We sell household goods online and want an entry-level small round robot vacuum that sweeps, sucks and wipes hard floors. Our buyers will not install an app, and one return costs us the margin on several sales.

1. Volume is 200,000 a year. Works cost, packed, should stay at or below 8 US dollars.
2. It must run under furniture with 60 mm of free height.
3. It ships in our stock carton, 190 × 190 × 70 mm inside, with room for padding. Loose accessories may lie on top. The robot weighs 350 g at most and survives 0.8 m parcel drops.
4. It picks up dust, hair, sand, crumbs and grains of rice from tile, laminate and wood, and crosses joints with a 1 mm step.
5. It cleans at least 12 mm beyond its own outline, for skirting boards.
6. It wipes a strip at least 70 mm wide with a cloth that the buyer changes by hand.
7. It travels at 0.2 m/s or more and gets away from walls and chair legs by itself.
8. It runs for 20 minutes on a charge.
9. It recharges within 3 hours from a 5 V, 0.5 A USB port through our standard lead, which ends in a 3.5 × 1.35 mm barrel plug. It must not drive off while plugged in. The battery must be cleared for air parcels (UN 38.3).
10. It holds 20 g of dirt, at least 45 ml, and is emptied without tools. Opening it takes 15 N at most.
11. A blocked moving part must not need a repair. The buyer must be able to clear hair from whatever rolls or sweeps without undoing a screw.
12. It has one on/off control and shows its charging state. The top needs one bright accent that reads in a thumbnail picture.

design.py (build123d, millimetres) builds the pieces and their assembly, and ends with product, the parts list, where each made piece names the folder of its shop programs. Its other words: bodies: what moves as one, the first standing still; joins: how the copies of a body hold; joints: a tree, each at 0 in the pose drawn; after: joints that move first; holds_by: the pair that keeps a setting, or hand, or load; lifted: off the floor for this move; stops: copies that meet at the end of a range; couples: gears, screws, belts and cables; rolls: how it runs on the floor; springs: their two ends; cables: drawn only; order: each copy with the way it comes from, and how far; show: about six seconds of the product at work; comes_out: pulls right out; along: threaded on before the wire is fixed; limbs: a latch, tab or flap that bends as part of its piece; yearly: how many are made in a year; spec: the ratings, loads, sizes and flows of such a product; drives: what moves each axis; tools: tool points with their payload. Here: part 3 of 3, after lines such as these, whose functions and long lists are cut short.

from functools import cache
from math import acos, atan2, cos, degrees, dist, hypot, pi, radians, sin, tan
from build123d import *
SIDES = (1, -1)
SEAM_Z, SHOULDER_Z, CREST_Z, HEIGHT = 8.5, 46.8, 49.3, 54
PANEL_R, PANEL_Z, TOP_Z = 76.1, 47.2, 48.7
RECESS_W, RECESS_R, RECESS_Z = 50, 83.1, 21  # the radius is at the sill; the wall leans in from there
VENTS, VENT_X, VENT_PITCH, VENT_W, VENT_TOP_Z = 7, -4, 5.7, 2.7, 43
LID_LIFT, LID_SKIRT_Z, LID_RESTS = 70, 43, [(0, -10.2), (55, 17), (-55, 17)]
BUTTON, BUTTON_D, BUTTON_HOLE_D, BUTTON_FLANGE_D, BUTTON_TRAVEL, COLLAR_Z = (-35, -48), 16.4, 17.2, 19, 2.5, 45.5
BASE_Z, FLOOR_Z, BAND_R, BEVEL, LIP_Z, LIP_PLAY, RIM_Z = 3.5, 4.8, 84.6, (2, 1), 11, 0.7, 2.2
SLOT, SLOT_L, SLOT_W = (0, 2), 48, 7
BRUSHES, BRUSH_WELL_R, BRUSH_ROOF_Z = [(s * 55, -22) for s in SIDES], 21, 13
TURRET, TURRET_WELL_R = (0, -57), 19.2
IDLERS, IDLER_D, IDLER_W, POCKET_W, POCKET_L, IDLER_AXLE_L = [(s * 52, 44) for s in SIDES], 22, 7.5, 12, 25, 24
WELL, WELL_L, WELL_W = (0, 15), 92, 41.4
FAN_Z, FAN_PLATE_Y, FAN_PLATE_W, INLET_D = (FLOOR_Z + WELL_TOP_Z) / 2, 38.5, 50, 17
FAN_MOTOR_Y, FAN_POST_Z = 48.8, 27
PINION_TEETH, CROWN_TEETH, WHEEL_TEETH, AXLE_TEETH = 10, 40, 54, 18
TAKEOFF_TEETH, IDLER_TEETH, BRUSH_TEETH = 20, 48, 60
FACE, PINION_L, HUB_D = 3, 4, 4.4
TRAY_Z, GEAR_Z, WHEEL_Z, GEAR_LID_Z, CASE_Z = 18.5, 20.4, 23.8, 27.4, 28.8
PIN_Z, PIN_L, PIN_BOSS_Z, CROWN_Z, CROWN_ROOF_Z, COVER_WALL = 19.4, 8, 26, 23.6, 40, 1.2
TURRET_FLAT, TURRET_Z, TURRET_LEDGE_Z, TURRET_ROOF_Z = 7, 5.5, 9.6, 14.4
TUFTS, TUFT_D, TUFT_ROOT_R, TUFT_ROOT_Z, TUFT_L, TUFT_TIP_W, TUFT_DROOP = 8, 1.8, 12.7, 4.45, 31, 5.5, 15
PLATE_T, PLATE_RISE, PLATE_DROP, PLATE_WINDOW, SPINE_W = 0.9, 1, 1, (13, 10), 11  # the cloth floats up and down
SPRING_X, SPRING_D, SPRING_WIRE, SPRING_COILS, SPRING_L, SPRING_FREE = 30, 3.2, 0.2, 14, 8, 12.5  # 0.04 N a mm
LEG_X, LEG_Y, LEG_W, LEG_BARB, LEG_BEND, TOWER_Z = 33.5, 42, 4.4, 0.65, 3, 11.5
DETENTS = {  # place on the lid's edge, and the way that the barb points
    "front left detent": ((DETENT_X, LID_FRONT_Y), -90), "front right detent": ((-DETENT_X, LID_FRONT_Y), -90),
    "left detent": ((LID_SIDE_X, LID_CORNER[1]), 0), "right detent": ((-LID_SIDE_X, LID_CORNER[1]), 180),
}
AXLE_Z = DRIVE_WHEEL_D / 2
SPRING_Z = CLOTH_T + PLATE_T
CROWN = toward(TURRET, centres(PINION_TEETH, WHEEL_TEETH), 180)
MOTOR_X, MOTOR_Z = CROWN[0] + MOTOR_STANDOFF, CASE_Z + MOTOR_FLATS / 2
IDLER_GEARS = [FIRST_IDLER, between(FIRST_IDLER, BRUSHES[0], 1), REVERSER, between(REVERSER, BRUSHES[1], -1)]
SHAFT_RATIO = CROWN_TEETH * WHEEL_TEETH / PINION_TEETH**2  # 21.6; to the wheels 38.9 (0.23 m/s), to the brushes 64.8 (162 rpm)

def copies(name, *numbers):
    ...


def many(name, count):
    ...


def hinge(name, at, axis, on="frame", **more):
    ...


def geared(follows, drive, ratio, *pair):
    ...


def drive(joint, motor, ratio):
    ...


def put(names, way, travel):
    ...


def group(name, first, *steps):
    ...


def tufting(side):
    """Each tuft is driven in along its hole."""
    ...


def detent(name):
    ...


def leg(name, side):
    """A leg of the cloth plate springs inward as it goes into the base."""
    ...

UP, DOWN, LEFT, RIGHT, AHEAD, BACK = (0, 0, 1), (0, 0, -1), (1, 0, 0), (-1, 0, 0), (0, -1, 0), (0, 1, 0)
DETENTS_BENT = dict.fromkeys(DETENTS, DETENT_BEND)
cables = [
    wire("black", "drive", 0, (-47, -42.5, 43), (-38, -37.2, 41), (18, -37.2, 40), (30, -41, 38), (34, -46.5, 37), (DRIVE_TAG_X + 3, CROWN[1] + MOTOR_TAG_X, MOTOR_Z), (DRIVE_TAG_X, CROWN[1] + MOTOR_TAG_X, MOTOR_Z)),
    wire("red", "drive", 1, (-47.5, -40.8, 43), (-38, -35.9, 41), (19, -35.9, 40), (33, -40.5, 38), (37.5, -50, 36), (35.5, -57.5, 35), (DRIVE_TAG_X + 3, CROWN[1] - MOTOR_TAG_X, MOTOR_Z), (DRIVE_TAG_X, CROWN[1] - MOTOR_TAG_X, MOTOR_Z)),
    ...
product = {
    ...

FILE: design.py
    "bodies": {
        "frame": ["Base-1"],
        "swivel": ["Turret-1", "Turret cover-1", "Thrust washer-1"],
        "drive axle": ["Drive axle-1", "Axle crown-1", *many("Drive wheel", 2), *many("Tyre", 2)],
        "turret shaft": ["Turret shaft-1", "Axle pinion-1", "Shaft gear-1"],
        "crown gear": ["Crown gear-1"],
        "drive rotor": ["Drive motor shaft-1", "Motor pinion-1"],
        **{f"idler gear {n}": [f"Idler gear-{n}"] for n in range(1, 5)},
        **{f"{side} brush": [f"{name}-{k + 1}" for name in ("Spindle", "Brush gear", "Brush seat", "Brush hub")] + copies("Tuft", *range(k * TUFTS + 1, (k + 1) * TUFTS + 1)) for k, side in enumerate(("left", "right"))},
        "left idler": ["Idler wheel-1"],
        "right idler": ["Idler wheel-2"],
        "fan": ["Fan motor shaft-1", "Impeller-1"],
        "button": ["Button-1", "Switch stem-1"],
        "lid": ["Lid-1", "Gasket-1"],
        "cloth": ["Cloth plate-1", *many("Hook patch", 2), "Cloth-1"],
        "dust cup": ["Dust cup-1", "Filter frame-1", "Filter-1"],
    },
    "joins": [
        ["Motor pinion-1", "Drive motor shaft-1", "press"], ["Impeller-1", "Fan motor shaft-1", "press"], ["Button-1", "Switch stem-1", "press"],
        ["Axle pinion-1", "Turret shaft-1", "press"], ["Shaft gear-1", "Turret shaft-1", "press"], ["Axle crown-1", "Drive axle-1", "press"],
        *[[f"{a}-{n}", f"{b}-{n}", "press"] for n in (1, 2) for a, b in (("Tyre", "Drive wheel"), ("Brush gear", "Spindle"), ("Brush seat", "Spindle"))],
        *[[f"Brush hub-{n}", f"Brush seat-{n}", "snap"] for n in (1, 2)],
        *[[wheel, "Drive axle-1", "press"] for wheel in many("Drive wheel", 2)],
        *[[tuft, f"Brush hub-{k // TUFTS + 1}", "press"] for k, tuft in enumerate(many("Tuft", 2 * TUFTS))],  # a wire staple anchors each in its hole
        *[[pin, "Gear tray-1", "press"] for pin in [*many("Gear pin", 4), "Crown pin-1"]],
        ["Shaft bush-1", "Gear tray-1", "press"], ["Shaft bush-2", "Gear lid-1", "press"], ["Turret cover-1", "Turret-1", "snap"],
        *[[axle, "Base-1", "snap"] for axle in many("Idler axle", 2)],
        ["Gasket-1", "Lid-1", "glue"], ["Gasket-2", "Shell-1", "glue"], ["Filter-1", "Filter frame-1", "glue"], ["Filter frame-1", "Dust cup-1", "snap"],
        ["Cell pad-1", "Gear lid-1", "glue"], ["Cell-1", "Cell pad-1", "glue"],
        *[[patch, "Cloth plate-1", "glue"] for patch in many("Hook patch", 2)],
        *[["Cloth-1", patch, "glue"] for patch in many("Hook patch", 2)],
        *[[part, "Board-1", "solder"] for part in ["Switch body-1", "Cell header-1", *many("Header", 3)]],
        *[[f"Plug-{n}", f"Header-{n}", "press"] for n in (1, 2, 3)], ["Cell plug-1", "Cell header-1", "press"],  # their friction locks
    ],

    "joints": [
        hinge("turret shaft", [*TURRET, GEAR_Z], UP),
        hinge("swivel", [*TURRET, TURRET_ROOF_Z], UP, on="turret shaft"),
        hinge("drive axle", [*TURRET, AXLE_Z], LEFT, on="swivel"),
        hinge("crown gear", [*CROWN, CROWN_Z], UP),
        hinge("drive rotor", [MOTOR_X, CROWN[1], MOTOR_Z], LEFT),
        *[hinge(f"idler gear {k + 1}", [*at, GEAR_Z + FACE], UP) for k, at in enumerate(IDLER_GEARS)],
        *[hinge(f"{side} brush", [*at, BRUSH_ROOF_Z + 3], UP) for side, at in zip(("left", "right"), BRUSHES)],
        *[hinge(f"{side} idler", [*at, IDLER_D / 2], LEFT) for side, at in zip(("left", "right"), IDLERS)],
        hinge("fan", [0, FAN_MOTOR_Y, FAN_Z], BACK),
        {"name": "button", "type": "slide", "on": "frame", "moves": "button", "at": [*BUTTON, PANEL_Z], "axis": DOWN, "range": [0, BUTTON_TRAVEL]},
        {"name": "cloth", "type": "slide", "on": "frame", "moves": "cloth", "at": [0, LEG_Y, SPRING_Z + SPRING_L / 2], "axis": UP, "range": [-PLATE_DROP, PLATE_RISE], "lifted": True},
        {"name": "lid", "type": "slide", "on": "frame", "moves": "lid", "at": [*WELL, PANEL_Z], "axis": UP, "range": [0, LID_LIFT], "after": DETENTS_BENT, "comes_out": True,
         "holds_by": "hand"},  # shut, its detents hold it; the hand lifts its rear edge first
        {"name": "dust cup", "type": "slide", "on": "frame", "moves": "dust cup", "at": [*WELL, FAN_Z], "axis": UP, "range": [0, 45], "after": {"lid": LID_LIFT}, "comes_out": True, "holds_by": "hand"},
    ],
    "limbs": [*[detent(name) for name in DETENTS], leg("left leg", 1), leg("right leg", -1)],
    "stops": [
        {"joint": "button", "at": 0, "between": ["Button-1", "Top panel-1"]},
        {"joint": "button", "at": BUTTON_TRAVEL, "between": ["Button-1", "Switch body-1"]},
        {"joint": "cloth", "at": -PLATE_DROP, "between": ["left leg", "Base-1"]},
        {"joint": "cloth", "at": PLATE_RISE, "between": ["Cloth plate-1", "Base-1"]},
        {"joint": "lid", "at": 0, "between": ["Lid-1", "Shell-1"]},
        {"joint": "dust cup", "at": 0, "between": ["Dust cup-1", "Base-1"]},
    ],
    "springs": [{"copy": spring, "from": ["cloth", [s * SPRING_X, LEG_Y, SPRING_Z]], "to": ["frame", [s * SPRING_X, LEG_Y, SPRING_Z + SPRING_L]]} for spring, s in zip(many("Cloth spring", 2), SIDES)],
    "couples": [
        geared("drive axle", "swivel", -PINION_TEETH / AXLE_TEETH, "Axle crown-1", "Axle pinion-1"),
        geared("crown gear", "turret shaft", -WHEEL_TEETH / PINION_TEETH, "Crown gear-1", "Shaft gear-1"),
        geared("drive rotor", "crown gear", CROWN_TEETH / PINION_TEETH, "Motor pinion-1", "Crown gear-1"),
        geared("idler gear 1", "turret shaft", -TAKEOFF_TEETH / IDLER_TEETH, "Idler gear-1", "Shaft gear-1"),
        *[geared(f"idler gear {a}", f"idler gear {b}", -1, f"Idler gear-{a}", f"Idler gear-{b}") for a, b in ((2, 1), (3, 1), (4, 3))],
        geared("left brush", "idler gear 2", -IDLER_TEETH / BRUSH_TEETH, "Brush gear-1", "Idler gear-2"),
        geared("right brush", "idler gear 4", -IDLER_TEETH / BRUSH_TEETH, "Brush gear-2", "Idler gear-4"),
    ],
    "drives": [
        drive("turret shaft", "Drive motor", SHAFT_RATIO),  # wheels, swivel and both brushes share this one drive
        drive("fan", "Fan motor", 1),
    ],
    "tools": [{"on": "Dust cup-1", "at": [*WELL, FLOOR_Z + 10], "payload_kg": 0.02}],
    "rolls": {"along": AHEAD, "wheels": [["drive axle", "Tyre-1", "Tyre-2"], ["left idler", "Idler wheel-1"], ["right idler", "Idler wheel-2"]], "driven_by": "drive axle"},
    "cables": cables,
    "order": [
        {"put": ["Base-1"]},
        *[step for n in (1, 2) for step in (group(f"idler {n}", f"Idler wheel-{n}", put(f"Idler axle-{n}", LEFT, 30)), put(f"@idler {n}", DOWN, 25))],
        # The turret is still open below when pinion and shaft gear are pressed on, so that an anvil reaches the shaft's foot.
        group("turret", "Turret-1", put("Axle pinion-1", LEFT, 14), put("Turret shaft-1", UP, 12), put("Thrust washer-1", UP, 14)),
        group("tray", "Gear tray-1", put([*many("Gear pin", 4), "Crown pin-1"], UP, 12), put("Shaft bush-1", DOWN, 5), put("@turret", DOWN, 15),
              *[put(gear, UP, 12) for gear in many("Idler gear", 4)], put("Shaft gear-1", UP, 12)),
        put("@tray", UP, 50),
        *[step for n in (1, 2) for step in (group(f"seat {n}", f"Brush seat-{n}", put(f"Spindle-{n}", UP, 12)), put(f"@seat {n}", DOWN, 30))],
        put(many("Brush gear", 2), UP, 12),
        group("gear lid", "Gear lid-1", put("Shaft bush-2", DOWN, 5)),
        put("@gear lid", UP, 20), put(copies("Gearbox screw", 1, 2), UP, 25), put("Crown gear-1", UP, 20),
        group("drive motor", ["Drive motor-1", "Drive motor shaft-1"], put("Motor pinion-1", RIGHT, 10)),
        put("@drive motor", UP, 20), put("Motor cover-1", UP, 20), put(copies("Gearbox screw", 3, 4), UP, 25),
        group("fan", ["Fan motor-1", "Fan motor shaft-1"], put("Impeller-1", AHEAD, 12)),
        put(["@fan", "Fan plate-1"], UP, 45), put("Fan cover-1", UP, 20), put(many("Fan screw", 2), UP, 15),
        group("board", "Board-1", put(["Switch body-1", "Switch stem-1"], UP, 8), put([*many("Header", 3), "Cell header-1"], UP, 8)),
        put("@board", UP, 20), put(many("Board screw", 2), UP, 15), put("Button-1", UP, 8),
        put("Charging socket-1", UP, 12), put("Cell pad-1", UP, 15), put("Cell-1", UP, 20), put(many("Plug", 3), UP, 10), put("Cell plug-1", UP, 10),
        group("panel", "Top panel-1", put("Knob-1", UP, 8), put("Knob screw-1", DOWN, 10)),
        group("shell", "Shell-1", put("Gasket-2", DOWN, 12), put("Light pipe-1", UP, 14), put("@panel", UP, 14), put(many("Panel screw", 6), DOWN, 14)),
        put("@shell", UP, 45), put(many("Body screw", 6), DOWN, 32),
        group("filter", "Filter frame-1", put("Filter-1", DOWN, 8)),
        group("cup", "Dust cup-1", put("@filter", UP, 14)),
        put("@cup", UP, 48),
        group("lid", "Lid-1", put("Gasket-1", DOWN, 18)),
        put("@lid", UP, 20),
        group("axle", "Drive axle-1", put("Axle crown-1", RIGHT, 15), put("Drive wheel-1", LEFT, 8), put("Drive wheel-2", RIGHT, 8), put("Tyre-1", LEFT, 6), put("Tyre-2", RIGHT, 6)),
        put("@axle", DOWN, 18), put("Turret cover-1", DOWN, 14),
        *[step for side in (0, 1) for step in (tufting(side), put(f"@brush {side + 1}", DOWN, 12))],
        group("cloth", "Cloth plate-1", put(many("Hook patch", 2), DOWN, 5), put("Cloth-1", DOWN, 5)),
        put(many("Cloth spring", 2), DOWN, 12), put("@cloth", DOWN, 16),
    ],
    "show": [
        {"move": {"button": 1.5}, "seconds": 0.4},
        {"move": {"turret shaft": 1440, "swivel": -1440, "fan": 2880}, "seconds": 2, "steady": True},
        {"move": {"turret shaft": 1800, "fan": 4320}, "seconds": 1, "steady": True},
        {"move": {"button": 0}, "seconds": 0.4},
        {"move": DETENTS_BENT, "seconds": 0.2},
        {"move": {"lid": LID_LIFT}, "seconds": 0.8},
        {"move": {"dust cup": 45}, "seconds": 0.8},
    ],
    "spec": {"size": [None, None, HEIGHT], "grams": 280, "volts": 3.7, "watts": 3.2, "run_hours": 0.33,
             "flows": [{"of": "air", "in": [*SLOT, RIM_Z + 1], "out": [VENT_X, RECESS_R - 1, FAN_Z + 5]}]},  # the mass is an estimate
}
